Pipeline contractors who lay polyethylene water mains join the pipes end to end by melting and pressing them together in the trench or beside it. They need a hydraulic butt fusion pipe welder: a wheeled frame that holds two pipes in line, moves one against the other, and can be pulled over rough ground by one person. It must also grip elbows and tees that offer only a short stub. Work goes on in rain and mud, from -10 to +40 °C.

The customer's power pack, facer and heater stay in use. The pack gives 2 l/min at up to 140 bar, through ISO 16028 couplers of size 6.3. The facer is 100 mm thick. The heater plate is 25 mm thick, and 40 mm over its hanger lugs.

We are a general machinery maker with cutting, forming, welding, machining and painting. Foundries, forges, moulders, extruders, heat treaters, platers and hydraulic stockists supply us.

| Need | Target or limit |
|---|---|
| Pipe | every ISO 4427 size from 75 to 315 mm |
| Joining 315 SDR 11: 0.15 N/mm² on the wall, plus 1,000 N drag | at 30 bar or less |
| Travel of the moving pipe | at least 110 mm |
| Heated ends brought together, 315 SDR 11 | within 13 s of starting to open |
| Offset between pipe ends | at most 10% of the wall |
| Height over which a pipe is lifted in, at the front | at most 450 mm |
| Length when stowed | at most 1,000 mm |
| Mass, dry, with everything for all pipe sizes | at most 130 kg |
| Works cost, without pack, facer and heater | 3,500 euros |
| Volume | 400 a year |

---

**How much piston, and where it goes**

I start with the force. A 315 SDR 11 pipe has a wall of 28.6 mm, so its end face is π·286.4·28.6 = 25,700 mm². At 0.15 N/mm² that takes 3.9 kN, or 4.9 kN with drag. At 30 bar I need at least 4,900/3 = 1,630 mm² of piston. The pack's 2 l/min is 33,300 mm³/s, and the changeover limits the area from the other side, since a bigger piston moves more slowly.

The pipe fills the middle, so the force must come from two cylinders, one on each side. With 35 mm rods, a 45 mm bore gives 1,257 mm² for the pair and needs 39 bar. A 50 mm bore gives 2·π/4·(50² − 35²) = 2,003 mm²: 24.5 bar and 16.6 mm/s. I take that.

Separate cylinders beside plain guide rods would push off the guide line. With a 60 mm barrel touching a 35 mm rod, the offset is 47.5 mm, and each 14 kN thrust would rack the guides with 0.67 kN·m. Cylinders behind the moving clamps would add 246 mm to the length and take the frame to 1,194 mm. So the guide rods become the piston rods. They stand still, and the barrels travel with the carriage in the space between its two clamps, which must stand apart anyway to hold a pipe straight. The carriage clamps are 246 mm apart, face to face. Between them go two 38 mm gland bodies and a 170 mm barrel; less two 9 mm spigots and a 22 mm piston, that leaves 130 mm of travel.

Each rod is one C45 bar, ground and hard-chromed. Split collars in grooves take the piston's thrust, so the rod needs no joint. The groove root is 31 mm, and 14 kN over 755 mm² is 19 N/mm². The weakest link is the M12 screw that holds the rod at the wheel end: 14,000/84 = 167 N/mm². The S355 barrel has a 5 mm wall: 14·50/(2·5) = 70 N/mm² at 140 bar. Four M8 tie rods hold each cylinder between the clamps. The 6061 glands have long necks that fill the clamp bores and carry the guide bushes, so gland and guide are one piece.

**Getting a heavy pipe in**

With the pipe axis 428 mm up and a level split, the lower clamp halves would stand 428 + 96 = 524 mm high on both sides. Lowering everything by the missing 74 mm would bring the clamp rims to about 177 mm, into rails whose tops are at 183. I tilt the split plane 30° instead, rear high. The front sill falls to 428 − 197·sin 30° + 91·cos 30° = 408 mm, and the rear ears become a backstop.

There are four clamps, two to a pipe, all on the same two rods 460 mm apart. A rear-hinged lid would fix the gap on one side, but pipe shrinks and is seldom round. A 315 pipe at -10 °C measures about 313.4 mm. So each upper half is loose, drawn down by two M16 swing bolts, and an empty clamp closes 4 mm under size. On a nominal pipe the halves stand 4 mm apart and all the bolt force goes into grip.

Tightening a clamp also pulls its rod seats together a little. The front rod therefore sits in round holes in the end plates and the rear one in slots along the split plane, so the clamps alone space the rods.

**Twelve pipe sizes inside 130 kg**

A separate reducer for each size is hopeless: a ring from 315 down to 75, 38 mm wide, weighs about 7.5 kg in aluminium, and four of them 30 kg, for one size. If each insert lies in the next larger one, the whole set of eleven sizes weighs no more than that. A tongue and groove carries the thrust from ring to ring, and one M6 screw through the nest holds it in a steel bush. The price is a different screw length for most sizes.

Clamp halves and inserts come to roughly 53 kg in aluminium. Iron would add about 90 kg, so it is out. At 3,200 clamp halves and 35,200 half inserts a year, gravity dies in A356 beat sand casting plus heavy milling. They ask for draft, 1.5° outside and 3° in the pockets, and 1.5 to 2 mm of stock where a cutter follows. The cost aim decides that all four lower halves share one casting. Clamp 1 keeps blind bosses; the other three are tapped. The foundry does the T6 treatment on the clamps.

**Fittings and the stuck heater**

For a tee, the third clamp must be free to move and join the carriage. Two link bars tie it to the fixed fourth clamp, and downward notches let them lift off. In a stall at 140 bar with the work in clamp 3 alone, each bar carries 14 kN past a notch that leaves 14 × 10 mm, with its centre 13.5 mm off the force line: 100 + 579 = 679 N/mm² before any notch effect, and about 980 with it. S355 would yield, so the bars are wear plate with a yield of 1,200. Their M12 bolts go into steel bushes, because the threads would crush the casting.

The heater sticks to the melt. A laser-cut release bar straddles its front lug and is dragged by screws on clamps 2 and 3 through long slots. After about 57 mm of opening it pulls the plate off whichever pipe it sticks to.

**Chassis and building order**

Two 10 mm laser-cut S235 cradles are welded to two 35 mm square tubes and one 25 mm round tube. The joining force closes through pipes, clamps, the wheel end plate and the rods, so the tubes carry weight and drag only. A bent foot stands at one end, and bought 8-inch wheels on a 25 mm axle in pillow blocks at the other. For pulling, a U of 25 mm tube slides 540 mm out of the two square tubes, and a ball lock pin holds it in or out. With the pin out it comes off altogether, so the pin must be in before anyone lifts the frame by it. A lift of 270 N at its grip, 628 mm from the end plate, puts 110 N/mm² into its legs. Seals, gland bushes, hoses, couplers and standard fasteners are bought. The swing bolts are forged in 42CrMo4; washers, bushes and pistons are turned.

The chassis is welded, its rod seats are cut in line, and it is painted and gets its running gear, pointer and drawbar. Pistons, barrels and glands go on the rods, then the lower clamps, and the whole bed drops between the plates. Flanges, caps, hoses and bars follow, then inserts, upper halves and bolts. Last come filling, bleeding and a proof test at 210 bar, for which the closing side's relief valve is blanked off. The valve is then opened again and must lift at its setting.

**Against the brief**

- Pipe sizes: met; 315 in the bare clamps and eleven inserts down to 75.
- Joining pressure: not shown yet. It takes 24.5 bar before friction, with equal area both ways; the 5.5 bar left up to 30 give 1.1 kN for seals and guides. Their friction must be worked out, then measured at -10 °C.
- Travel: met, 130 mm against 110.
- Pack, facer and heater: the couplers are ISO 16028, size 6.3, the 100 mm facer goes into the 130 mm of travel, and the heater's 40 mm lug goes between prongs 44 mm apart. How facer and heater seat on the frame is still open; I have to ask the customer for their sizes.
- Changeover: to be tested. If the operator stops opening at 65 mm, the motion takes 9.3 s (65 out and 90 back at 16.6 mm/s), which leaves 3.7 s to lift the heater out. Missed if he opens fully: 235 mm takes 14.1 s. A pointer shows him where the 65 mm end: a saddle of just that length, which slides on the front rail and is kept on it by a screw underneath. During heating he sets its one end level with the outer face of clamp 1; on opening he stops when that face reaches the other end. Small pipe cools faster; there he opens 15 mm and frees the heater by hand; the motion alone takes 3.3 s.
- Offset: to be tested. A high pipe is corrected by tightening its clamp.
- Lifting height: met, 408 mm against 450.
- Length: met, 948 mm against 1,000 with the drawbar pushed in.
- Pulled by one person: to be tested. A hinged handle on the end plate, 772 mm from the axle, would take an estimated 450 N to lift, which is heavy. The drawn drawbar has its grip 1,369 mm from the axle: 450·772/1,369 = 254 N, or about 270 with its own weight. He has to pick it up from 166 mm above the ground.
- Elbows and tees: to be tested. On 315 SDR 11, I estimate that clamp 3 alone holds 7 kN, against the 4.9 needed.
- Mass: met. My first estimate is 100 kg; added up piece by piece it comes to about 116, against 130. The valves still to be added must fit into the 14 kg left.
- Rain and mud: to be tested. The glands have wipers and the couplers have caps; whether clamp 3's open bushes need wipers too must be settled before release.
- Temperature: a clamp still has 2.4 mm to close on 315 pipe at -10 °C. At +40 °C that pipe measures about 316.1 mm, and the halves stand at least 5.1 mm apart. Grip on cold, thin pipe is to be tested; I estimate 8 kN for two clamps.
- Cost: not costed, so the 3,500 euros stay open until suppliers' prices and our own hours are added up. The shared lower casting, the nested inserts and the plain laser-cut plates serve it.

Weak spots remain. A full-pressure stall with a fitting in clamp 3 alone would take the upper half to an estimated 200 N/mm², past the casting's yield of about 185, so the pack must be set no higher than the job asks. A relief valve on the frame must cap the closing pressure, and until it does, this protection is missed; its setting, above the 30 bar for joining, is to be worked out from that casting, and so is its place between the two oil lines. There are no guards: empty clamps stop 56 mm apart, but pipe ends meet, and safety rests on a hold-to-run valve, which the pack must have. Whether it has one is for the customer to say, and until then the protection of hands is missed. If the customer's has none, a spring-return hand valve must go between it and the couplers, one that shuts the oil in when let go, since the joint has to cool under pressure. Changing seals means lifting out the bed.

**Crushed hands and an overloaded clamp**

The model that follows has neither the relief valve nor the hand valve yet. Both hold up its release; the hand valve drops out only if the pack is found to have a hold-to-run valve.

design.py (build123d, millimetres) builds the pieces and their assembly, and ends with product, the parts list, where each made piece names the folder of its shop programs. Its other words: bodies: what moves as one, the first standing still; joins: how the copies of a body hold; joints: a tree, each at 0 in the pose drawn; after: joints that move first; holds_by: the pair that keeps a setting, or hand, or load; stops: copies that meet at the end of a range; order: each copy with the way it comes from, and how far; show: about six seconds of the product at work; comes_out: pulls right out; in_place: wound, tied or threaded where it sits; carries: the load of its use; yearly: how many are made in a year; spec: the ratings, loads, sizes and flows of such a product; drives: what moves each axis; tools: tool points with their payload. Part 1 of 3:

FILE: design.py
"""Four-clamp hydraulic butt fusion frame for plastic pipe to 315 mm."""

from functools import cache
from math import ceil, cos, pi, radians, sin, sqrt, tan

from build123d import *


# ---------------------------------------------------------------- Layout
# x runs along the pipe. In the bed, u runs along the tilted split plane to the rear and v stands square to it.
AXIS_Z, TILT = 428, 30
SPAN = 804  # between the end plates
CLAMP_X = (-365, -73, 159, 379)  # the first two travel
ROD_D, ROD_U, ROD_V = 35, 230, 8
SIDES = (-1, 1)  # front, rear
EDGE, CHAMFER = 0.5, 1  # broken edges, chamfered ends
LEAD_IN, LEAD_IN_L = 0.7, 2  # where a seal or a press fit enters
SLIP, PRESS = 0.04, 0.08  # off a shaft that slips in, onto one that is pressed
DRILL_POINT = 0.3  # of the drill's diameter
PITCH = {6: 1, 8: 1.25, 10: 1.5, 12: 1.75, 14: 2, 16: 2}  # ISO 261
CLEAR = {6: 6.6, 8: 9, 10: 11, 12: 13}
WASHER = {8: (8.4, 16, 1.6), 10: (10.5, 20, 2), 12: (13, 24, 2.5), 14: (15, 28, 2.5)}  # ISO 7089
WASHER_T = {d: sizes[2] for d, sizes in WASHER.items()}
LOCK_WASHER = {8: (8.1, 14.8, 2), 10: (10.2, 18.1, 2.2), 12: (12.2, 21.1, 2.5)}  # DIN 127 B
LOCK_T = {d: sizes[2] for d, sizes in LOCK_WASHER.items()}
ACROSS_FLATS = {8: 13, 10: 16, 12: 18, 14: 21}
NUT_H = {8: 6.8, 12: 10.8}  # ISO 4032

# ---------------------------------------------------------------- Chassis
PLATE_T = 10
CRADLE_R = 161  # clears the largest pipe
PLATE_BOTTOM, PLATE_HALF = 144, 168
FRONT_HORN_Y, FRONT_HORN_TOP, FRONT_HORN_KNEE = -242, 360, 290
REAR_HORN_Y, REAR_HORN_TOP, REAR_HORN_KNEE, REAR_HORN_BEVEL = 238, 594, 320, (28, 15)
WAIST_Z, WAIST_R, PLATE_CORNER = 190, 170, 3
RAIL, RAIL_R, RAIL_Y = 35, 3, 147
RAIL_WALL = 2
TUBE_D, TUBE_WALL = 25, 2  # back tube and drawbar
BACK_TUBE_AT = (222, 335)
VENT_D = 3  # under each tube of the chassis, as vent and drain
POINTER_L, POINTER_T, POINTER_PLAY, POINTER_SKIRT = 65, 1.5, 0.1, 47  # a saddle on the front rail, as long as the carriage is to open
POINTER_HALF, POINTER_SCREW = RAIL / 2 + POINTER_PLAY + POINTER_T, RAIL / 2 + POINTER_PLAY + 8 / 2  # its M8 screw passes under the rail
FOOT_T, FOOT_W, FOOT_H, FOOT_TOE = 8, 250, 185, 64
FOOT_BEND_R = 10
FOOT_BOLT_Y, FOOT_BOLT_Z = 75, 165
PAD_L, PAD_T = 140, 10
PAD_W = 40

# Pillow blocks UCP 205, hung under the rails
AXLE_D, AXLE_X = 25, 329
BLOCK_H, BLOCK_L, BLOCK_W, BLOCK_BASE, BLOCK_BOLTS = 36.5, 140, 38, 16, 105
BLOCK_BOLT_X = [AXLE_X + end * BLOCK_BOLTS / 2 for end in SIDES]
BLOCK_D, BLOCK_RING_D, BLOCK_RING, BLOCK_SET_AT = 69, 34, (-14.3, 19.8), 15.5

# Solid wheels 8 x 2 inch, each on two bearings 6202
WHEEL_R, WHEEL_W, WHEEL_Y, WHEEL_TURN = 101.5, 50, 247, (37, 12)
HUB_D, HUB_POCKET, HUB_POCKET_DEPTH, HUB_RIB, HUB_RIBS, TREADS = 119, (49, 94), 19, 4.5, 8, 36
BEARING_BORE, BEARING_D, BEARING_W, BEARING_RING_D, BEARING_SUNK = 15, 35, 11, 21.4, 1
AXLE_COLLAR_D, AXLE_COLLAR_L, AXLE_THREAD_L, WHEEL_SPACER_BORE = 20, 4, 18, 16
AXLE_SEAT_D = BEARING_BORE - 0.02  # 6202 inner rings, clamped by the M14 nut
BEARING_OUT = WHEEL_W / 2 - BEARING_SUNK
BEARING_IN = BEARING_OUT - BEARING_W
AXLE_RELIEF_D, AXLE_RELIEF_W, AXLE_SEAT_SHORT = 11, 3, 2  # the relief begins under the outer bearing, so that the thread centres the washer
AXLE_SHOULDER, AXLE_SEAT_END, AXLE_TIP = WHEEL_Y - BEARING_OUT, WHEEL_Y + BEARING_OUT - AXLE_SEAT_SHORT, WHEEL_Y + BEARING_OUT + AXLE_THREAD_L
AXLE_THREAD_FROM = AXLE_SEAT_END + AXLE_RELIEF_W
AXLE_END = (  # radius and place, from the tip inward
    (5.7, AXLE_TIP), (7, AXLE_TIP - 1.3), (7, AXLE_SEAT_END), (AXLE_SEAT_D / 2, AXLE_SEAT_END - EDGE), (AXLE_SEAT_D / 2, AXLE_SHOULDER),
    (AXLE_COLLAR_D / 2, AXLE_SHOULDER), (AXLE_COLLAR_D / 2, AXLE_SHOULDER - AXLE_COLLAR_L),
    (AXLE_D / 2 - CHAMFER, AXLE_SHOULDER - AXLE_COLLAR_L), (AXLE_D / 2, AXLE_SHOULDER - AXLE_COLLAR_L - CHAMFER))
PAD_Z = WHEEL_R + BLOCK_H
RAIL_Z = PAD_Z + PAD_T + RAIL / 2

# Drawbar, a U of tube that slides out of the rails
DRAWBAR_X, DRAWBAR_L, DRAWBAR_OUT = -500, 760, 540  # pushed in, its legs end short of the pillow blocks' bolts
DRAWBAR_HOLE, GRIP_L, COPE_FROM = 25.6, 325, 5
DRAWBAR_PIN_X, DRAWBAR_PIN_D, DRAWBAR_PIN_L, DRAWBAR_PIN_HEAD, DRAWBAR_PIN_HOLE = -370, 8, 42, (14, 8), 8.4
DRAWBAR_PIN_AT = [DRAWBAR_PIN_X - DRAWBAR_X + out for out in (0, DRAWBAR_OUT)]  # along a leg: for the bar pushed in, and drawn

# ---------------------------------------------------------------- Clamps
BORE_D = 315  # ISO 4427 pipe
SERRATION_W, SERRATION_DEPTH, SERRATION_AT = 3, 1, (8.5, 12.5, 16.5)  # grooves on each side of the bore: only the ribs between them meet the pipe
SERRATIONS = sorted(side * z for side in SIDES for z in SERRATION_AT)
MOUTH_W, MOUTH_ANGLE, MOUTH_FROM = 1.015, 10, 160  # seats from this size up flare to so many bores, so that a pipe 0.6% over its size drops in
EAR_W, RING_W = 46, 40
WEB_T = 16
SEAM_H, SEAM_W, SEAM_ARC = 0.5, 3, 55  # what fettling leaves of the die's parting line, on the rim to each side of the crest
DRAFT, POCKET_DRAFT, CAST_EDGE, SLOPE_ANGLE = 1.5, 3, 1.5, 45
STOCK, PAD_STOCK, FACING_D = 2, 1.5, 68  # cast on where a cutter follows; the glands bear on the faced pads
CROWN_R, CROWN_AT = 205, (15, 7)
CREST_V, CREST_HALF, CREST_T, CREST_R, CREST_BLEND = 216, 39, 8, 3, 4  # the raised flat on each half, where it is gated
GATE_V = CREST_V + STOCK
RIM_IN, LOWER_RIM, UPPER_RIM, RIB, MIDDLE_RIB, POCKET_R, FLOOR_R = 6.5, 5.5, 8.5, 5, 14, 4, 2
LOWER_RIBS, UPPER_RIBS = (30, 60), (21.5, 43)  # degrees to each side of the middle rib
FLANK_ANGLE, FLANK_R = 48, 14
LOWER_EAR_U, LOWER_EAR_TOP, LOWER_EAR_BEVEL, LOWER_EAR_FOOT, LOWER_EAR_FROM = 273, 91, (14, 18), -36, 185
SEAT_U, THROAT_U = 182, 194  # the lower ear's inner face, at the split and at its top
UPPER_EAR_FROM, UPPER_EAR_U, UPPER_EAR_V, SHOULDER_R, TAIL_PLAY = 197, 256, (96, 143), 30, 2.5
WASHER_SEAT_U, WASHER_SEAT_DEPTH = 208, 0.7  # milled through the draft's ridge
TAIL_ANGLE, TAIL_SOLID = 58, 18  # where the last pocket turns into the tail, and how far over the split it ends
NIP = 4  # closing reserve: the upper seat's axis lies this far under its split face, so that the halves stand apart on any pipe
HEEL_U, HEEL_L, HEEL_W, HEEL_V = 241, 14, 38, UPPER_EAR_V[0]  # an empty clamp's ears meet on heels outside the bolts, which keep the rings from curling
LUG_U, LUG_V, LUG_W, LUG_LEAD, LUG_FLOOR = (185, 211), 66, 16.7, 2, 64  # a lug under each upper ear enters the lower fork, so that both halves carry the thrust
SLOT_W, SLOT_FROM, SLOT_FLOOR, LEDGE_U, LEDGE_V, LEDGE_R = 17.5, 218, 44.5, 266, 37.5, 3
BOSS_D, BOSS_U, BOSS_THREAD = 31, 281, 12
BOSS_PITCH = 1.25  # fine, for a stronger core under the link bar
BOSS_BUSH_D, BOSS_BUSH_PITCH, BOSS_BUSH_L = 20, 1.5, 24  # a threaded steel bush spreads a link bolt's load in the casting
SEAT_D, RECESS_D, RECESS_DEPTH, COLLAR_D = 50, 55, 4, 54.6  # H7, for gland, bush or sleeve
BUSH_BORE = ROD_D + 0.15  # the press fit closes it by 0.04; the rest takes up the rods' spacing
TIE_D, TIE_SQUARE = 8, 57
TIE_POCKET_D, TIE_POCKET_DEPTH, TIE_THREAD_L = 19, 11, 22

# Reducer inserts, ISO 4427 pipe sizes
INSERT_BORES = (280, 250, 225, 200, 180, 160, 140, 125, 110, 90, 75)
INSERT_SEATS = dict(zip(INSERT_BORES, (BORE_D, *INSERT_BORES)))  # each lies in the next larger bore
INSERT_W, INSERT_SHORT = 38, NIP  # the ends of each half are milled this far short of its axis, and never meet
TOOTH_H, TOOTH_PITCH = 1.2, 3  # only the teeth's crests bite the pipe or bear the next insert
VEE_W, VEE_ROOT, VEE_FROM, VEE_COUNT = 2.4, 1, 7.8, 4  # the grooves between them, on each side of the bore
VEES = sorted(side * (VEE_FROM + k * TOOTH_PITCH) for side in SIDES for k in range(VEE_COUNT))
KEY_W, KEY_H, GROOVE_W, GROOVE_DEPTH = 11.8, 2.5, 12, 2.7  # tongue and groove
NEST_SCREW_D, NEST_SINK_D, NEST_SINK_DEPTH = 6, 11, 6.5  # one ISO 4762 screw passes through a whole nest, sunk in the innermost insert
NEST_BUSH_D, NEST_BUSH_L, NEST_TAP = 10, 14, (178, 184)  # its steel thread in the clamp half, whose tap and drill end at these radii
NEST_BUSH_AT = BORE_D / 2 + GROOVE_DEPTH + EDGE
NEST_HEADS = {bore: bore / 2 + NEST_SINK_DEPTH for bore in INSERT_BORES}  # radius under the head
# The set of insert screws that goes with the frame, eight of each length, by pipe size; those of the smallest are fitted.
NEST_SCREWS = {bore: 10 * ceil((NEST_BUSH_AT + 1.5 * NEST_SCREW_D - head) / 10) for bore, head in NEST_HEADS.items()}
INNERMOST = min(INSERT_BORES)

# Swing bolts M16
PIVOT_V = 71.5
PIN_TIP_D, PIN_L, PIN_HEAD, COTTER_D, COTTER_END = 9, 55, (15, 3), 2.5, 3.5  # stepped clevis pin with a small head
PIN_D = 12  # through ears and eye, where it bears the bolt's 19 kN
PIN_SHANK = PIN_D - 3 * SLIP  # hardened and plated, not ground
COTTER_WIRE, COTTER_EYE, COTTER_SPREAD = 1.7, 4.6, (2.5, 5)  # ISO 1234
PIN_HEADS = (-1, 1, -1, 1)  # the side of each clamp that the heads are on
BOLT_D, BOLT_L, BOLT_THREAD_FROM, BOLT_CHAMFER, EYE_D, EYE_W = 16, 157, 52, 1.5, 28, 16.4
EYE_BORE = PIN_D  # H7
THRUST_D, THRUST_T, THRUST_CHAMFER = 42, 8, 2
THRUST_BORE, THRUST_WELL_D, THRUST_WELL_DEPTH = 20.5, 25, 3.7
SKIRT_D, SKIRT_L, SKIRT_RING_AT = 20, 7.6, -5.2  # the washer turns on the nut's skirt, kept there by a ring
SKIRT_ROOT, SKIRT_GROOVE, SKIRT_RING_D, SKIRT_RING_T = 19, 1.3, 23.6, 1.2  # DIN 471 groove
NUT_AF, NUT_HEX_L, NUT_D, NUT_L, NUT_MOUTH = 30, 37, 29, 80, 2
NUT_WELL_D, NUT_WELL_DEPTH, NUT_RELIEF_D = 20, 60, 17  # the well lets the nut back off 52, to catch an upper half that rides on an oval pipe
SNAP_WIRE, SNAP_AT = 1.6, 153  # DIN 7993 A16
NUT_TURNS = (8, 40, 15, 25, 50, 35, 28, 10)
THRUST_AT = UPPER_EAR_V[1] - PIVOT_V  # along the bolt, from its pivot

# Link bars and heater release bar
LINK_T, RELEASE_T, BAR_CORNER = 10, 8, 5
LINK_L, LINK_H, LINK_BELOW, LINK_INNER = 260, 32, 11.5, 40
RELEASE_L, RELEASE_H, RELEASE_FLOAT, RELEASE_PLAY, RELEASE_CORNER = 264, 40, 82, 0.3, 1
RELEASE_SPARE = 2  # under each screw's head, so that the pistons end the opening stroke and the bar never does
PRONG_GAP, PRONG_W, PRONG_TOP, PRONG_ROOT = 44, 5.5, 33, 4
SPACER_D = 24  # stands in for the link bar on clamp 2

# ---------------------------------------------------------------- Cylinders
WORKING_BAR = 140
JOINING_N, DRAG_N = 3900, 1000  # a pipe 315 SDR 11: 0.15 N/mm2 on its wall, and 12 m of it pulled over the ground
CHROME = 0.02  # hard chrome
ROD_GROUND = ROD_D - SLIP - 2 * CHROME  # 35 f7 once it is plated
BARREL_D = 60
BARREL_BORE = 50  # H8
GLAND_D, GLAND_L = 66, 38
NECK_L, SPIGOT_L, LAND_D = 45.5, 9, 35.4
NECK_D = SEAT_D - 2 * SLIP  # its bush swells it by 0.03
GALLERY_D, GALLERY_FROM = 37.5, 10  # the oil's way along the rod
GALLERY_MOUTH_D, GALLERY_MOUTH_L = 42, 2.5  # clears the retaining ring, and lets the oil under a seated piston
WIPER_D, WIPER_L, WIPER_LIP_D, WIPER_LIP_L = 43, 7, 40.5, 2  # ISO 6195 type A: a groove behind a lip
LINER_D, LINER_L, LINER_BORE = 39, 30, ROD_D + 0.1  # ISO 3547 bush; pressed in, it closes by 0.05 and leaves the rod 0.09
CUP_D, CUP_L, CUP_GROOVE = 43, 6, 6.3  # ISO 5597 U-cup
CORD, CORD_DEPTH, CORD_GROOVE, CORD_AT = 2.5, 2, 3.3, 4.5  # ISO 3601 O-rings
PISTON_L, PISTON_BORE, PISTON_PLAY = 22, ROD_D, 0.6
SEAL_ROOT, SEAL_W, WEAR_ROOT, WEAR_W, WEAR_AT = 42.5, 3.2, 45, 4, 6.6  # ISO 7425-1 seal, ISO 10766 rings
SPLIT_ROOT, SPLIT_D, SPLIT_T, SPLIT_PLAY, SPLIT_GAP = 31, 39, 3, 0.1, 1  # a split collar in a groove on each side of the piston takes its thrust
SPLIT_ROOM, RETAINER_ROOM = 0.4, 0.5  # end room for the collars' strip, and between keeper and retaining ring
RETAINER_ROOT, RETAINER_GROOVE, RETAINER_D, RETAINER_T = 33, 1.6, 39.5, 1.5  # DIN 471 groove; its ring only holds the keeper over a collar
KEEPER_AT, PISTON_CORD_AT = WEAR_W / 2 - WEAR_AT, 3.5  # from the seal: where piston and keeper meet, and the O-ring in the bore
PILOT_D, PILOT_L, PILOT_DEPTH, STEP_D, END_TAP = 20, 7, 8, 28, (34, 40)  # rod ends
CAP_PILOT_D, END_GAP, CAP_GAP = 24, 2, 1  # the cap's pilot bottoms in the rod and slides in the foot plate, with a gap on either side of it
CAP_FLOAT, FLANGE_FLOAT, FLOAT_PLAY = 3, 0.5, 0.1  # the rear pilots lie in slots along u, so that the clamps alone space the rods
CAP_D, CAP_T = 39, 3
FLANGE_D, FLANGE_T, FLANGE_CIRCLE = 76, 8, 60
BIG_WASHER = (13, 37, 3)  # ISO 7093 M12

# Oil lines, ISO 228 G1/4
G14_D, G14_PITCH, G14_L = 13.16, 1.337, 12
PORT_SEAT, PORT_SPOT_D, BONDED_T = 31.25, 21, 2
HOSE_LEAN, PORT_SPREAD = 20, 120  # the hose ports lean in from -v; the couplers stand a third of a turn on
FRONT_PORTS, REAR_PORTS = (0,), (0, PORT_SPREAD)
FITTING_AF, ADAPTER_HEX, ADAPTER_L, OIL_D = 19, 9, 23, 4.5
HOSE_D, HOSE_BORE, HOSE_BEND_R, HOSE_BEND = 15, 6.4, 125, 45  # EN 853 2SN DN6
SWIVEL, FERRULE, FERRULE_D, HOSE_GRIP = (-9, 9), (14, 49), 18.5, 30  # from the adapter's tip
SOCKET_D, SOCKET_L, PLUG_D, PLUG_L, COUPLER_AF, COUPLER_HEX = 28, 49, 16.2, 52, 22, 22  # ISO 16028 size 6.3
TETHER_D, LOOP_D, LOOP_HALF, DIMPLE_D = 3.6, 2.6, 11, 3
SOCKET_TETHER = ((-302, 255, 632), (-295, 238, 647), (-295, 222, 630), (-296, 214, 606))
PLUG_TETHER = ((-146, 260, 619), (-176, 243, 623), (-204, 226, 618), (-216, 216, 605))
LOOP_X = (-295, -220)  # where the tethers are hitched to the top tie rod

# ---------------------------------------------------------------- Worked out
PLATE_OUT = SPAN / 2 + PLATE_T
GLAND_X = (CLAMP_X[0] + EAR_W / 2, CLAMP_X[1] - EAR_W / 2)
PORT_X = (GLAND_X[0] + GLAND_L / 2, GLAND_X[1] - GLAND_L / 2)
CYLINDER_X = sum(GLAND_X) / 2
BARREL_L = GLAND_X[1] - GLAND_X[0] - 2 * GLAND_L
STROKE = BARREL_L - 2 * SPIGOT_L - PISTON_L
PISTON_X = CYLINDER_X + STROKE / 2
ROD_X = END_GAP - SPAN / 2
ROD_L = SPAN - END_GAP - EDGE  # it ends short of the wheel plate, so that its step squeezes clamp 4
STEP_AT = ROD_L + EDGE - EAR_W
RETAINER_AT = PISTON_X - ROD_X - (PISTON_L + RETAINER_GROOVE) / 2 - RETAINER_ROOM
SPLIT_AT = (KEEPER_AT - SPLIT_T / 2, (PISTON_L - SPLIT_T) / 2)  # the collars, from the piston's seal
SPLIT_GROOVE, SPLIT_GROOVES = SPLIT_T + SPLIT_ROOM, [PISTON_X - ROD_X + z for z in SPLIT_AT]
GROOVE_LEAD_INS = (RETAINER_AT + RETAINER_GROOVE / 2, SPLIT_GROOVES[0] + SPLIT_GROOVE / 2)  # the unloaded flanks that the piston's O-ring climbs on its way in
CAP_PILOT_L, FLANGE_PILOT_L = CAP_GAP + PLATE_T + END_GAP + PILOT_DEPTH, PLATE_T + PILOT_L
COTTER_AT = COTTER_END - PIN_L
PIN_FLOAT = -COTTER_AT - COTTER_D / 2 - EAR_W
TIE_L = CLAMP_X[1] - CLAMP_X[0] + EAR_W - 2
THRUST = round(WORKING_BAR / 10 * 2 * pi / 4 * (BARREL_BORE**2 - ROD_D**2), -2)
LINK_X, LINK_PITCH = (CLAMP_X[2] + CLAMP_X[3]) / 2, CLAMP_X[3] - CLAMP_X[2]
RELEASE_X, RELEASE_PITCH = (CLAMP_X[1] + CLAMP_X[2]) / 2, CLAMP_X[2] - CLAMP_X[1]
RELEASE_OUT = LINK_T + WASHER_T[12] + NUT_H[12] + RELEASE_PLAY  # from the boss to the bar

ACROSS = Plane.YZ.location  # a plate's own x, y, z along y, z, x
BED = Pos(0, 0, AXIS_Z) * ACROSS * Rot(Z=TILT)  # u, v, x
OVER = Rot(X=180)


def in_bed(u, v):
    """y and z of a place in the bed."""
    at = (BED * Pos(u, v)).position
    return at.Y, at.Z


def on_rod(side, x):
    return BED * Pos(side * ROD_U, ROD_V, x)


def hose_angle(side):
    return -90 - side * HOSE_LEAN


def on_port(side, x, angle):
    """The seat of a port, z pointing out."""
    return on_rod(side, x) * Rot(Z=angle) * Rot(Y=90) * Pos(0, 0, PORT_SEAT)


ROD_SEATS = [(side * ROD_U, ROD_V) for side in SIDES]
ROD_HOLES = [in_bed(*seat) for seat in ROD_SEATS]
FLANGE_HOLES = [(FLANGE_CIRCLE / 2 * cos(radians(angle)), FLANGE_CIRCLE / 2 * sin(radians(angle))) for angle in range(90, 360, 120)]
HOSE_PORTS = [on_port(side, x, hose_angle(side)) for x in PORT_X for side in SIDES]
FEED_PORTS = [on_port(1, x, hose_angle(1) + PORT_SPREAD) for x in PORT_X]
COUPLERS = [port * Pos(0, 0, 2 * BONDED_T + ADAPTER_HEX) for port in FEED_PORTS]


# ---------------------------------------------------------------- Shared features
def half_section(*points):
    """Radius and height of a turned shape, to revolve about z."""
    with BuildSketch(Plane.XZ) as section:
        Polygon(*points, align=None)
    return section.sketch


def turned(*points):
    with BuildPart() as piece:
        revolve(half_section(*points), Axis.Z)
    return piece.part


def ring(bore, outside, length, start=0):
    with BuildPart() as piece:
        with BuildSketch(Plane.XY.offset(start)):
            Circle(outside / 2)
            Circle(bore / 2, mode=Mode.SUBTRACT)
        extrude(amount=length)
    return piece.part


def peg(d, start, end):
    return turned((0, start), (d / 2, start), (d / 2, end), (0, end))


def tapped(d, depth, drilled):
    """A blind tapped hole from z = 0 up, with its drill's point."""
    core = round(d - PITCH[d], 1)
    return turned((0, 0), (d / 2, 0), (d / 2, depth), (core / 2, depth), (core / 2, drilled), (0, drilled + DRILL_POINT * core))


def hexagon(flats, start, end, face_d=None):
    """A hexagon with its corners turned off at 30 degrees, down to round faces."""
    corner, face = flats / sqrt(3) + 0.1, (face_d or 0.98 * flats) / 2
    drop = (corner - face) * tan(radians(30))
    with BuildPart() as piece:
        with BuildSketch(Plane.XY.offset(start)):
            RegularPolygon(flats / 2, 6, major_radius=False)
        extrude(amount=end - start)
        revolve(half_section((0, start), (face, start), (corner, start + drop), (corner, end - drop), (face, end), (0, end)), Axis.Z, mode=Mode.INTERSECT)
    return piece.part


def corners(sketch, *places):
    """The corners of a sketch that lie nearest to these places."""
    return [sketch.vertices().sort_by_distance((*place, 0))[0] for place in places]


def rims(piece, *places):
    """The round edges of a piece, each given by its diameter and height."""
    circles = piece.edges().filter_by(GeomType.CIRCLE)
    return [edge for edge in circles for d, z in places if abs(2 * edge.radius - d) + abs(edge.arc_center.Z - z) < 0.001]


# ---------------------------------------------------------------- Chassis
def end_plate(pilot, travel):
    """The cradle that both end plates share; its origin is on the floor under the pipe."""
    front_top, rear_top = (FRONT_HORN_Y, FRONT_HORN_TOP), (CRADLE_R, REAR_HORN_TOP)
    knees = (FRONT_HORN_Y, FRONT_HORN_KNEE), (REAR_HORN_Y, REAR_HORN_KNEE)
    bevel = (REAR_HORN_Y, REAR_HORN_TOP - REAR_HORN_BEVEL[1]), (REAR_HORN_Y - REAR_HORN_BEVEL[0], REAR_HORN_TOP)
    lip = (-sqrt(CRADLE_R**2 - (AXIS_Z - FRONT_HORN_TOP) ** 2), FRONT_HORN_TOP)
    with BuildPart() as plate:
        with BuildSketch() as outline:
            with BuildLine():
                Polyline(lip, front_top, knees[0], (-PLATE_HALF, PLATE_BOTTOM), (PLATE_HALF, PLATE_BOTTOM), (PLATE_HALF, WAIST_Z))
                RadiusArc((PLATE_HALF, WAIST_Z), knees[1], WAIST_R)
                Polyline(knees[1], *bevel, rear_top, (CRADLE_R, AXIS_Z))
                ThreePointArc((CRADLE_R, AXIS_Z), (0, AXIS_Z - CRADLE_R), lip)
            make_face()
            fillet(corners(outline, lip, front_top, rear_top, *knees, *bevel), PLATE_CORNER)
        extrude(amount=PLATE_T)
        with Locations(ROD_HOLES[0]):
            Hole(pilot / 2)  # H7
        with BuildSketch(), Locations(ROD_HOLES[1]):
            SlotCenterToCenter(2 * travel, pilot + FLOAT_PLAY, rotation=TILT)
        extrude(amount=PLATE_T, mode=Mode.SUBTRACT)
    return plate.part


def make_foot_end_plate():
    with BuildPart() as plate:
        add(end_plate(CAP_PILOT_D, CAP_FLOAT))
        with Locations(*[(side * FOOT_BOLT_Y, FOOT_BOLT_Z) for side in SIDES]):
            Hole(CLEAR[8] / 2)
        with Locations(*[(side * RAIL_Y, RAIL_Z) for side in SIDES]):
            Hole(DRAWBAR_HOLE / 2)
    return plate.part


def make_wheel_end_plate():
    with BuildPart() as plate:
        add(end_plate(PILOT_D, FLANGE_FLOAT))
        with Locations(*ROD_HOLES), Locations(*FLANGE_HOLES):
            Hole(8 / 2)  # M8
    return plate.part


def make_rail():
    with BuildPart() as rail:
        with BuildSketch():
            RectangleRounded(RAIL, RAIL, RAIL_R)
            RectangleRounded(RAIL - 2 * RAIL_WALL, RAIL - 2 * RAIL_WALL, RAIL_R - RAIL_WALL, mode=Mode.SUBTRACT)
        extrude(amount=SPAN / 2, both=True)
        with Locations(Plane.XZ.offset(RAIL / 2)):
            Hole(VENT_D / 2, 2 * RAIL_WALL)
            with Locations(*[(0, x) for x in BLOCK_BOLT_X]):
                Hole(CLEAR[10] / 2, 2 * RAIL_WALL)  # the pillow block's bolts end in the tube
        with Locations(Plane.YZ), Locations((0, DRAWBAR_PIN_X)):
            Hole(DRAWBAR_PIN_HOLE / 2)
    return rail.part


def make_back_tube():
    with BuildPart() as tube:
        add(ring(TUBE_D - 2 * TUBE_WALL, TUBE_D, SPAN, -SPAN / 2))
        with Locations(Plane.XZ.offset(TUBE_D / 2)):
            Hole(VENT_D / 2, 2 * TUBE_WALL)
    return tube.part


def make_bearing_pad():
    with BuildPart() as pad:
        with BuildSketch():
            Rectangle(PAD_L, PAD_W)
        extrude(amount=PAD_T)
        with GridLocations(BLOCK_BOLTS, 0, 2, 1):
            Hole(10 / 2)  # M10, for a UCP 205
    return pad.part


def make_foot():
    with BuildPart() as foot:
        with BuildSketch(Plane.XZ) as section:
            Polygon((0, 0), (FOOT_TOE, 0), (FOOT_TOE, FOOT_T), (FOOT_T, FOOT_T), (FOOT_T, FOOT_H), (0, FOOT_H), align=None)
            fillet(corners(section, (FOOT_T, FOOT_T)), FOOT_BEND_R)
            fillet(corners(section, (0, 0)), FOOT_BEND_R + FOOT_T)
        extrude(amount=FOOT_W / 2, both=True)
        with Locations(Plane.YZ), Locations(*[(side * FOOT_BOLT_Y, FOOT_BOLT_Z) for side in SIDES]):
            Hole(CLEAR[8] / 2)
    return foot.part


def make_axle():
    with BuildPart() as axle:
        revolve(half_section((0, 0), (AXLE_D / 2, 0), *reversed(AXLE_END), (0, AXLE_TIP)), Axis.Z)
        add(ring(AXLE_RELIEF_D, AXLE_D, AXLE_RELIEF_W, AXLE_SEAT_END), mode=Mode.SUBTRACT)
        mirror(about=Plane.XY)
    return axle.part


def make_wheel_spacer():
    """Between the inner rings of a wheel's bearings"""
    return ring(WHEEL_SPACER_BORE, AXLE_COLLAR_D, 2 * BEARING_IN, -BEARING_IN)


def make_pointer():
    """Its origin is on the rail's axis. The screw under the rail keeps it on and squeezes its sides a little, so that it stays where it is set."""
    inside = RAIL + 2 * POINTER_PLAY
    with BuildPart() as pointer:
        with BuildSketch():
            with Locations((0, RAIL / 2 + POINTER_T)):
                RectangleRounded(inside + 2 * POINTER_T, 2 * POINTER_SKIRT, 2 * POINTER_T, align=(Align.CENTER, Align.MAX))
            with Locations((0, RAIL / 2)):
                RectangleRounded(inside, 2 * POINTER_SKIRT, POINTER_T, align=(Align.CENTER, Align.MAX), mode=Mode.SUBTRACT)
            with Locations((0, RAIL / 2 - POINTER_SKIRT)):
                Rectangle(2 * RAIL, 2 * POINTER_SKIRT, align=(Align.CENTER, Align.MAX), mode=Mode.SUBTRACT)
        extrude(amount=POINTER_L / 2, both=True)
        with Locations(Plane.YZ), Locations((-POINTER_SCREW, 0)):
            Hole(CLEAR[8] / 2)
    return pointer.part


def make_drawbar_leg():
    """Its origin is on the grip's axis; the end is coped to the grip."""
    with BuildPart() as leg:
        add(ring(TUBE_D - 2 * TUBE_WALL, TUBE_D, DRAWBAR_L - COPE_FROM, COPE_FROM))
        Cylinder(TUBE_D / 2, 2 * TUBE_D, rotation=(90, 0, 0), mode=Mode.SUBTRACT)
        with Locations(Plane.XZ), Locations(*[(0, z) for z in DRAWBAR_PIN_AT]):
            Hole(DRAWBAR_PIN_HOLE / 2)
    return leg.part


def make_drawbar_grip():
    return ring(TUBE_D - 2 * TUBE_WALL, TUBE_D, GRIP_L, -GRIP_L / 2)


# ---------------------------------------------------------------- Clamps
def crown_v(u):
    """How far the rim of a clamp half stands from the split plane."""
    return CROWN_AT[1] + sqrt(CROWN_R**2 - (u - CROWN_AT[0]) ** 2)


def lower_outline():
    flank = crown(FLANK_ANGLE)
    elbow = (LOWER_EAR_U, flank[1] + (LOWER_EAR_U - flank[0]) * tan(radians(FLANK_ANGLE)))
    bevel = (LOWER_EAR_U, LOWER_EAR_TOP - LOWER_EAR_BEVEL[1]), (LOWER_EAR_U - LOWER_EAR_BEVEL[0], LOWER_EAR_TOP)
    step = (CREST_HALF, -crown_v(CREST_HALF))
    with BuildSketch() as outline:
        with BuildLine():
            Polyline(flank, elbow, *bevel, (THROAT_U, LOWER_EAR_TOP), (SEAT_U, STOCK), (0, STOCK), (0, -GATE_V), (CREST_HALF, -GATE_V), step)
            RadiusArc(step, flank, -CROWN_R)
        make_face()
        fillet(corners(outline, elbow), FLANK_R)
        fillet(corners(outline, *bevel, (THROAT_U, LOWER_EAR_TOP)), 6)
        fillet(corners(outline, (CREST_HALF, -GATE_V)), CREST_R)
        fillet(corners(outline, step), CREST_BLEND)
        mirror(about=Plane.YZ)
    return outline.sketch


def upper_outline():
    under, top = UPPER_EAR_V[0] - WASHER_SEAT_DEPTH, UPPER_EAR_V[1] + WASHER_SEAT_DEPTH
    shoulder = (CROWN_AT[0] + sqrt(CROWN_R**2 - (top - CROWN_AT[1]) ** 2), top)
    armpit, step = (THROAT_U - TAIL_PLAY, under), (CREST_HALF, crown_v(CREST_HALF))
    tip = (UPPER_EAR_U, under), (UPPER_EAR_U, top)
    with BuildSketch() as outline:
        with BuildLine():
            Polyline(step, (CREST_HALF, GATE_V), (0, GATE_V), (0, -STOCK), (SEAT_U - TAIL_PLAY, -STOCK), armpit, *tip, shoulder)
            RadiusArc(shoulder, step, -CROWN_R)
        make_face()
        fillet(corners(outline, shoulder), SHOULDER_R)
        fillet(corners(outline, armpit, *tip), 4)
        fillet(corners(outline, (CREST_HALF, GATE_V)), CREST_R)
        fillet(corners(outline, step), CREST_BLEND)
        mirror(about=Plane.YZ)
    return outline.sketch


def crown(angle, inset=0):
    """A place on the rim of a lower half, so many degrees round from the crest."""
    r, a = CROWN_R - inset, radians(angle)
    return CROWN_AT[0] + r * sin(a), -CROWN_AT[1] - r * cos(a)


def pockets(rim, angle, beyond, ribs, tangent):
    """The hollows between rims and ribs, in both faces, crest down. They follow the rim for that angle, then run straight through the places beyond."""
    start, end = crown(0, rim), crown(angle, rim)
    with BuildPart() as hollows:
        with BuildSketch(Plane.XY.offset(-RING_W / 2)) as panels:
            with BuildLine():
                Polyline(end, *beyond, (MIDDLE_RIB / 2, beyond[-1][1]), (MIDDLE_RIB / 2, start[1]), start)
                RadiusArc(start, end, rim - CROWN_R)
            make_face()
            Circle(BORE_D / 2 + RIM_IN, mode=Mode.SUBTRACT)
            for rib in ribs:
                Rectangle(RIB, 3 * CREST_V, rotation=rib, mode=Mode.SUBTRACT)
            smooth = corners(panels, start, end) if tangent else corners(panels, start)
            fillet(panels.vertices() - smooth, POCKET_R)
            mirror(about=Plane.YZ)
        extrude(amount=(RING_W - WEB_T) / 2, taper=POCKET_DRAFT)
        fillet(hollows.edges().group_by(Axis.Z)[-1], FLOOR_R)
        mirror(about=Plane.XY)
    return hollows.part


def cast_slab(outline, height):
    with BuildPart() as slab:
        extrude(outline, amount=height)
        draft(slab.faces().filter_by(Plane.XY, reverse=True), Plane.XY, DRAFT)
        fillet(slab.edges().group_by(Axis.Z)[-1], CAST_EDGE)
    return slab.part


def cored(d):
    """A bore as it is cast: with stock, and narrowest at the parting."""
    r, flare = d / 2 - STOCK - EDGE, EAR_W * tan(radians(POCKET_DRAFT))
    return turned((0, -EAR_W), (r + flare, -EAR_W), (r, 0), (r + flare, EAR_W), (0, EAR_W))


def seam(way):
    with BuildPart() as ridge:
        with BuildSketch(Plane.YZ.offset(CROWN_AT[0])), Locations((way * (CROWN_AT[1] + CROWN_R), 0)):
            Polygon((way * SEAM_H, 0), (-way * SEAM_H, way * SEAM_W), (-way * SEAM_H, -way * SEAM_W), align=None)
        revolve(axis=Axis((CROWN_AT[0], way * CROWN_AT[1], 0), (0, 0, -way)), revolution_arc=SEAM_ARC)
        mirror(about=Plane.YZ)
    return ridge.part


def cast_half(outline, ear, hollows, way, axis=0):
    """Parted at z = 0. Ears and crest rise from the ring on slopes; ear is the outline of the slope's foot, axis the v of the bore."""
    rise, under = (EAR_W - RING_W) / 2, 2 * CAST_EDGE
    with BuildPart() as raised:
        with BuildSketch(Plane.XY.offset(RING_W / 2)) as feet:
            Polygon(*ear, align=None)
            mirror(about=Plane.YZ)
            with Locations((0, way * CREST_V)):
                Rectangle(2 * (CREST_HALF + rise + EDGE), 2 * (CREST_T + EDGE))
        extrude(amount=rise + EDGE, taper=SLOPE_ANGLE)
        extrude(feet.sketch, amount=-under)
        add(cast_slab(outline, EAR_W / 2), mode=Mode.INTERSECT)
    with BuildPart() as half:
        add(cast_slab(outline, RING_W / 2))
        add(raised.part)
        mirror(about=Plane.XY)
        add(seam(way))
        with Locations((0, axis)):
            add(cored(BORE_D), rotation=(0, 0, -90 * way), mode=Mode.SUBTRACT)
        add(hollows, mode=Mode.SUBTRACT)
    return half.part


def mouth(bore):
    """The flats that flare a half bore on the +y side toward the split."""
    with BuildPart() as flare:
        with BuildSketch():
            Trapezoid(MOUTH_W * bore, bore / 2 * sin(radians(MOUTH_ANGLE)), 90 - MOUTH_ANGLE, align=(Align.CENTER, Align.MIN))
        extrude(amount=EAR_W, both=True)
    return flare.part


def in_nest(r):
    """A place under the crest of a half on the +y side, with z toward the pipe's axis."""
    return Pos(0, r) * Rot(X=90)


def pipe_seat(way):
    """The serrated bore, with the groove for the largest insert and the M10 thread for the insert screw's bush."""
    with BuildPart() as seat:
        with Locations(Rot(Z=-90 * way)):
            Cylinder(BORE_D / 2, EAR_W)
            Cylinder(BORE_D / 2 + GROOVE_DEPTH, GROOVE_W)
            with Locations(*[(0, 0, z) for z in SERRATIONS]):
                Cylinder(BORE_D / 2 + SERRATION_DEPTH, SERRATION_W)
        add(mouth(BORE_D), rotation=(0, 0, 90 - 90 * way))
        with Locations(Rot(X=-90 * way)):
            add(tapped(NEST_BUSH_D, *NEST_TAP))
    return seat.part


def ledge():
    """The notch that is cast under a slot, so that the bolt swings past the level."""
    with BuildPart() as notch:
        with BuildSketch(Plane.YZ.offset(LEDGE_U)), Locations((LEDGE_V, 0)):
            RectangleRounded(SLOT_FLOOR - LEDGE_V + LEDGE_R + EDGE, SLOT_W - EDGE, LEDGE_R, align=(Align.MIN, Align.CENTER))
        extrude(amount=BOSS_U, taper=-DRAFT)
        fillet(notch.edges().group_by(Axis.X)[0], FLOOR_R)
    return notch.part


@cache
def lower_casting():
    far, boss, face = 2 * LOWER_EAR_U, BOSS_D / 2, EAR_W / 2 + PAD_STOCK
    knee = [(THROAT_U, LOWER_EAR_FOOT), (LOWER_EAR_FROM, LOWER_EAR_FOOT + THROAT_U - LOWER_EAR_FROM)]
    round_ear = [(u - CAST_EDGE, v - CAST_EDGE) for u, v in (*knee, (LOWER_EAR_FROM, -RIM_IN))]
    (u, v), last = crown(FLANK_ANGLE, LOWER_RIM), round_ear[0][1]
    hollows = pockets(LOWER_RIM, FLANK_ANGLE, [(u + (last - v) / tan(radians(FLANK_ANGLE)), last), *round_ear], LOWER_RIBS, tangent=True)
    with BuildPart() as casting:
        add(cast_half(lower_outline(), [*reversed(knee), (far, LOWER_EAR_FOOT), (far, far), (LOWER_EAR_FROM, far)], hollows, -1))
        with Locations(*[Pos(0, ROD_V) * Rot(Y=90 * side) for side in SIDES]):
            add(turned((0, LOWER_EAR_U - 1), (boss + 3, LOWER_EAR_U - 1), (boss + EDGE, LOWER_EAR_U + CAST_EDGE), (boss, BOSS_U - CHAMFER),
                       (boss - 2 * CHAMFER, BOSS_U + CHAMFER), (0, BOSS_U + STOCK)))
        with Locations(*ROD_SEATS):
            add(peg(FACING_D, -face, face))
            add(cored(SEAT_D), mode=Mode.SUBTRACT)
        with BuildSketch(), Locations((0, LOWER_EAR_TOP)), GridLocations(2 * HEEL_U, 0, 2, 1):
            Rectangle(HEEL_L, 2 * (HEEL_V + STOCK - LOWER_EAR_TOP))
        extrude(amount=HEEL_W / 2, both=True, taper=DRAFT)  # heels
        fillet(casting.edges(Select.NEW), CAST_EDGE)
    return casting.part


def lugs():
    with BuildPart() as pair:
        with BuildSketch(), Locations((LUG_U[0], LUG_V)):
            RectangleRounded(LUG_U[1] - LUG_U[0], HEEL_V + POCKET_R + STOCK - LUG_V, POCKET_R, align=(Align.MIN, Align.MIN))
        extrude(amount=LUG_W / 2, taper=DRAFT)
        chamfer(pair.edges().group_by(Axis.Z)[-1], LUG_LEAD)
        mirror(about=Plane.XY)
        mirror(about=Plane.YZ)
    return pair.part


@cache
def upper_casting():
    far, tail = 2 * UPPER_EAR_U, SEAT_U - TAIL_PLAY - RIB
    hollows = Rot(Z=180) * pockets(UPPER_RIM, TAIL_ANGLE, [(tail, -TAIL_SOLID)], UPPER_RIBS, tangent=False)
    with BuildPart() as casting:
        add(cast_half(upper_outline(), [(UPPER_EAR_FROM, 0), (far, 0), (far, far), (UPPER_EAR_FROM, far)], hollows, 1, -NIP))
        add(lugs())
        fillet(casting.edges(Select.NEW), CAST_EDGE)
        with BuildSketch():
            with Locations(*[(side * ROD_U, UPPER_EAR_V[1]) for side in SIDES]):
                Rectangle(THRUST_D + STOCK, 2 * STOCK)
            with Locations(*[(side * HEEL_U, HEEL_V) for side in SIDES]):
                Rectangle(HEEL_L + 2 * STOCK, 2 * STOCK)
        extrude(amount=THRUST_D / 2, both=True, taper=DRAFT)  # stock on the seats of washers and heels
    return casting.part


@cache
def make_outer_lower_clamp():
    """Clamp 1. The tie rods' nuts are sunk in the +z face; the bosses stay blind."""
    with BuildPart() as clamp:
        add(lower_casting())
        Box(2 * BOSS_U, 2 * CREST_V, EAR_W, mode=Mode.INTERSECT)  # bosses, crest and pads are faced
        Box(2 * SEAT_U, LOWER_EAR_TOP, 2 * EAR_W, align=(Align.CENTER, Align.MIN, Align.CENTER), mode=Mode.SUBTRACT)
        split(bisect_by=Plane.XZ.offset(-HEEL_V), keep=Keep.TOP)
        add(pipe_seat(-1), mode=Mode.SUBTRACT)
        with BuildSketch(Plane.XZ.offset(-SLOT_FLOOR)):
            for side in SIDES:
                SlotCenterPoint((side * BOSS_U, 0), (side * SLOT_FROM, 0), SLOT_W)
        extrude(amount=-LOWER_EAR_TOP, mode=Mode.SUBTRACT)
        with Locations((0, LUG_FLOOR)):
            Box(2 * ROD_U, HEEL_V, SLOT_W, align=(Align.CENTER, Align.MIN, Align.CENTER), mode=Mode.SUBTRACT)  # the forks open inward for the lugs
        with Locations(Location(), Rot(Y=180)):
            add(ledge(), mode=Mode.SUBTRACT)
        with Locations(*[(side * ROD_U, PIVOT_V) for side in SIDES]):
            Hole(PIN_D / 2)
        with Locations(*ROD_SEATS):
            Hole(SEAT_D / 2)
            add(peg(RECESS_D, -EAR_W, RECESS_DEPTH - EAR_W / 2), mode=Mode.SUBTRACT)
            with GridLocations(TIE_SQUARE, TIE_SQUARE, 2, 2):
                Hole(CLEAR[TIE_D] / 2)
                add(peg(TIE_POCKET_D, EAR_W / 2 - TIE_POCKET_DEPTH, EAR_W), mode=Mode.SUBTRACT)
        chamfer(rims(clamp, (SEAT_D, EAR_W / 2), (SEAT_D, RECESS_DEPTH - EAR_W / 2)), EDGE)
    return clamp.part


def make_lower_clamp():
    """Clamps 2 to 4: the same casting, with both bosses tapped M20 x 1.5 for their bushes."""
    with BuildPart() as clamp:
        add(make_outer_lower_clamp())
        with Locations(*[Pos(0, ROD_V) * Rot(Y=90 * side) for side in SIDES]):
            add(peg(BOSS_BUSH_D, ROD_U, BOSS_U), mode=Mode.SUBTRACT)
    return clamp.part


def make_upper_clamp():
    """Its origin is in the middle of the split faces."""
    with BuildPart() as clamp:
        add(upper_casting())
        split(bisect_by=Plane.XZ, keep=Keep.BOTTOM)
        split(bisect_by=Plane.XZ.offset(-CREST_V), keep=Keep.TOP)
        with Locations((0, -NIP)):
            add(pipe_seat(1), mode=Mode.SUBTRACT)
        with GridLocations(2 * UPPER_EAR_U, 0, 2, 1):
            Box(2 * (UPPER_EAR_U - ROD_U), 2 * HEEL_V, 2 * EAR_W, mode=Mode.SUBTRACT)  # the heels' seats are faced with the split
        with BuildSketch(Plane.XZ.offset(-UPPER_EAR_V[1])), GridLocations(2 * UPPER_EAR_U, 0, 2, 1):
            Rectangle(2 * (UPPER_EAR_U - WASHER_SEAT_U), 2 * EAR_W)
        with BuildSketch(Plane.XZ):
            for side in SIDES:
                SlotCenterPoint((side * UPPER_EAR_U, 0), (side * ROD_U, 0), SLOT_W)
        extrude(amount=-CREST_V, mode=Mode.SUBTRACT)
    return clamp.part


def insert(bore):
    """A half ring on the +y side. Its tongue lies in the groove of the next larger one. The screw's hole is counterbored in every size,
    so that any insert can be the innermost."""
    r, seat = bore / 2, INSERT_SEATS[bore]
    vee = turned((0, -VEE_W / 2), (r, -VEE_W / 2), (r + TOOTH_H, -VEE_ROOT / 2), (r + TOOTH_H, VEE_ROOT / 2), (r, VEE_W / 2), (0, VEE_W / 2))
    with BuildPart() as half:
        add(ring(bore, seat, INSERT_W, -INSERT_W / 2))
        chamfer(half.edges().filter_by(GeomType.CIRCLE), EDGE)
        add(ring(bore, seat + 2 * KEY_H, KEY_W, -KEY_W / 2))
        Cylinder(r + GROOVE_DEPTH, GROOVE_W, mode=Mode.SUBTRACT)
        with Locations(*[(0, 0, z) for z in VEES]):
            add(vee, mode=Mode.SUBTRACT)
        if bore >= MOUTH_FROM:
            add(mouth(bore), mode=Mode.SUBTRACT)
        split(bisect_by=Plane.XZ.offset(-INSERT_SHORT), keep=Keep.BOTTOM)
        with Locations(in_nest(NEST_HEADS[bore])):
            add(peg(NEST_SINK_D, 0, r), mode=Mode.SUBTRACT)
            Hole(CLEAR[NEST_SCREW_D] / 2)
    return half.part


def make_insert_280():
    return insert(280)


def make_insert_250():
    return insert(250)


def make_insert_225():
    return insert(225)


def make_insert_200():
    return insert(200)


def make_insert_180():
    return insert(180)


def make_insert_160():
    return insert(160)


def make_insert_140():
    return insert(140)


def make_insert_125():
    return insert(125)


def make_insert_110():
    return insert(110)

def make_insert_90():
    return insert(90)


def make_insert_75():
    return insert(75)


def make_swing_bolt():
    """Its origin is the pivot, which lies along x."""
    with BuildPart() as bolt:
        Sphere(EYE_D / 2, rotation=(0, 90, 0))
        Box(EYE_W, 2 * EYE_D, 2 * EYE_D, mode=Mode.INTERSECT)
        add(peg(BOLT_D, 0, BOLT_L))
        chamfer(rims(bolt, (BOLT_D, BOLT_L)), BOLT_CHAMFER)
        add(ring(BOLT_D - SNAP_WIRE, EYE_D, SNAP_WIRE, SNAP_AT - SNAP_WIRE / 2), mode=Mode.SUBTRACT)
        Cylinder(EYE_BORE / 2, EYE_D, rotation=(0, 90, 0), mode=Mode.SUBTRACT)
    return bolt.part


def make_tall_nut():
    """Skirt, hexagon and knurled sleeve; the thread lies between the skirt's relief and the well for the snap ring."""
    with BuildPart() as nut:
        add(hexagon(NUT_AF, 0, NUT_HEX_L, NUT_D))
        add(peg(NUT_D, NUT_HEX_L, NUT_L))
        add(peg(SKIRT_D, -SKIRT_L, 0))
        add(ring(SKIRT_ROOT, NUT_D, SKIRT_GROOVE, SKIRT_RING_AT - SKIRT_GROOVE / 2), mode=Mode.SUBTRACT)
        with Locations((0, 0, NUT_L)):
            CounterBoreHole(BOLT_D / 2, NUT_WELL_D / 2, NUT_WELL_DEPTH)
        add(peg(NUT_RELIEF_D, -SKIRT_L, 0), mode=Mode.SUBTRACT)
        chamfer(rims(nut, (NUT_WELL_D, NUT_L)), NUT_MOUTH)
        chamfer(rims(nut, (NUT_D, NUT_L)), CHAMFER)
        chamfer(rims(nut, (NUT_RELIEF_D, -SKIRT_L), (SKIRT_D, -SKIRT_L)), EDGE)
    return nut.part


def make_thrust_washer():
    with BuildPart() as washer:
        add(ring(THRUST_BORE, THRUST_D, THRUST_T))
        add(peg(THRUST_WELL_D, 0, THRUST_WELL_DEPTH), mode=Mode.SUBTRACT)
        chamfer(rims(washer, (THRUST_D, THRUST_T)), THRUST_CHAMFER)
        chamfer(rims(washer, (THRUST_D, 0), (THRUST_WELL_D, 0), (THRUST_BORE, THRUST_T)), EDGE)
    return washer.part


def make_pivot_pin():
    with BuildPart() as pin:
        add(peg(PIN_TIP_D, -PIN_L, -EAR_W))
        add(peg(PIN_SHANK, -EAR_W, 0))
        add(peg(PIN_HEAD[0], 0, PIN_HEAD[1]))
        chamfer(rims(pin, (PIN_TIP_D, -PIN_L), (PIN_SHANK, -EAR_W), PIN_HEAD), CHAMFER)
        with Locations((0, 0, COTTER_AT)):
            Cylinder(COTTER_D / 2, 2 * PIN_D, rotation=(90, 0, 0), mode=Mode.SUBTRACT)
    return pin.part


def collared_bush(bore):
    """Pressed into a lower clamp, with its collar flush in the recess."""
    r, collar = (SEAT_D + PRESS) / 2, COLLAR_D / 2
    with BuildPart() as bush:
        revolve(half_section((0, 0), (collar, 0), (collar, RECESS_DEPTH), (r, RECESS_DEPTH), (r, NECK_L - LEAD_IN_L), (r - LEAD_IN, NECK_L), (0, NECK_L)), Axis.Z)
        Hole(bore / 2)  # H7
        chamfer(rims(bush, (bore, 0), (bore, NECK_L), (COLLAR_D, 0)), EDGE)
    return bush.part


def make_slide_bush():
    return collared_bush(BUSH_BORE)


def make_clamp_sleeve():
    return collared_bush(STEP_D)


def make_boss_bush():
    """M20 x 1.5 outside, M12 x 1.25 inside"""
    with BuildPart() as bush:
        add(ring(BOSS_THREAD, BOSS_BUSH_D, BOSS_BUSH_L, -BOSS_BUSH_L))
        chamfer(rims(bush, (BOSS_BUSH_D, 0), (BOSS_BUSH_D, -BOSS_BUSH_L)), CHAMFER)
    return bush.part


def make_link_bar():
    """Its origin is on the line of the bolts; the notches open downward."""
    with BuildPart() as bar:
        with BuildSketch():
            with Locations((0, LINK_H / 2 - LINK_BELOW)):
                RectangleRounded(LINK_L, LINK_H, BAR_CORNER)
            for x in (-LINK_PITCH / 2, -LINK_INNER, LINK_INNER, LINK_PITCH / 2):
                SlotCenterPoint((x, -LINK_H), (x, 0), CLEAR[BOSS_THREAD], mode=Mode.SUBTRACT)
        extrude(amount=LINK_T)
    return bar.part


def make_release_bar():
    """The heater plate stands between the prongs; the slots give the lost motion."""
    with BuildPart() as bar:
        with BuildSketch() as outline:
            Rectangle(RELEASE_L, RELEASE_H)
            Rectangle(PRONG_GAP + 2 * PRONG_W, PRONG_TOP, align=(Align.CENTER, Align.MIN))
            with Locations((0, PRONG_ROOT)):
                Rectangle(PRONG_GAP, RELEASE_H, align=(Align.CENTER, Align.MIN), mode=Mode.SUBTRACT)
            with GridLocations(RELEASE_PITCH - RELEASE_FLOAT + RELEASE_SPARE, 0, 2, 1):
                Rectangle(RELEASE_FLOAT + RELEASE_SPARE + BOSS_THREAD + 2 * RELEASE_PLAY, CLEAR[BOSS_THREAD], mode=Mode.SUBTRACT)
            fillet(outline.vertices(), RELEASE_CORNER)
        extrude(amount=RELEASE_T)
    return bar.part


def make_release_spacer():
    return ring(CLEAR[12], SPACER_D, LINK_T)


# ---------------------------------------------------------------- Cylinders
def piloted_thread(pilot, d, depths):
    """A tapped hole in a rod's end, behind a bore H7 that centres what screws on."""
    r = pilot / 2
    with BuildPart() as hole:
        revolve(half_section((0, 0), (r + EDGE, 0), (r, EDGE), (r, PILOT_DEPTH), (0, PILOT_DEPTH)), Axis.Z)
        add(tapped(d, *depths))
    return hole.part


def make_guide_rod():
    """One bar, ground in one pass, from the foot end at z = 0; its step bears on the sleeve of clamp 4."""
    r = ROD_GROUND / 2
    with BuildPart() as rod:
        revolve(half_section((0, 0), (r - LEAD_IN, 0), (r, LEAD_IN_L), (r, STEP_AT - LEAD_IN_L), (r - LEAD_IN, STEP_AT), (0, STEP_AT)), Axis.Z)
        add(peg(STEP_D - SLIP, STEP_AT, ROD_L))
        chamfer(rims(rod, (STEP_D - SLIP, ROD_L)), CHAMFER)
        for z in SPLIT_GROOVES:
            add(ring(SPLIT_ROOT, BARREL_D, SPLIT_GROOVE, z - SPLIT_GROOVE / 2), mode=Mode.SUBTRACT)
        add(ring(RETAINER_ROOT, BARREL_D, RETAINER_GROOVE, RETAINER_AT - RETAINER_GROOVE / 2), mode=Mode.SUBTRACT)
        for z in GROOVE_LEAD_INS:
            revolve(half_section((r - LEAD_IN, z), (r, z), (r, z + LEAD_IN_L)), Axis.Z, mode=Mode.SUBTRACT)
        add(piloted_thread(CAP_PILOT_D, 12, END_TAP), mode=Mode.SUBTRACT)
        with Locations(Pos(0, 0, ROD_L) * OVER):
            add(piloted_thread(PILOT_D, 12, END_TAP), mode=Mode.SUBTRACT)
    return rod.part


def make_piston():
    """Its origin is under the seal. It bears squarely on a split collar each way, and its recess traps the one on the +z side."""
    d, end = BARREL_BORE - PISTON_PLAY, PISTON_L / 2
    with BuildPart() as piston:
        add(peg(d, KEEPER_AT, end))
        with Locations((0, 0, end)):
            CounterBoreHole(PISTON_BORE / 2, SPLIT_D / 2, SPLIT_T)
        chamfer(rims(piston, (d, end), (SPLIT_D, end)), EDGE)
        add(ring(SEAL_ROOT, BARREL_D, SEAL_W, -SEAL_W / 2), mode=Mode.SUBTRACT)
        add(ring(WEAR_ROOT, BARREL_D, WEAR_W, WEAR_AT - WEAR_W / 2), mode=Mode.SUBTRACT)
        with Locations((0, 0, PISTON_CORD_AT)):
            Cylinder(PISTON_BORE / 2 + CORD_DEPTH, CORD_GROOVE, mode=Mode.SUBTRACT)
    return piston.part
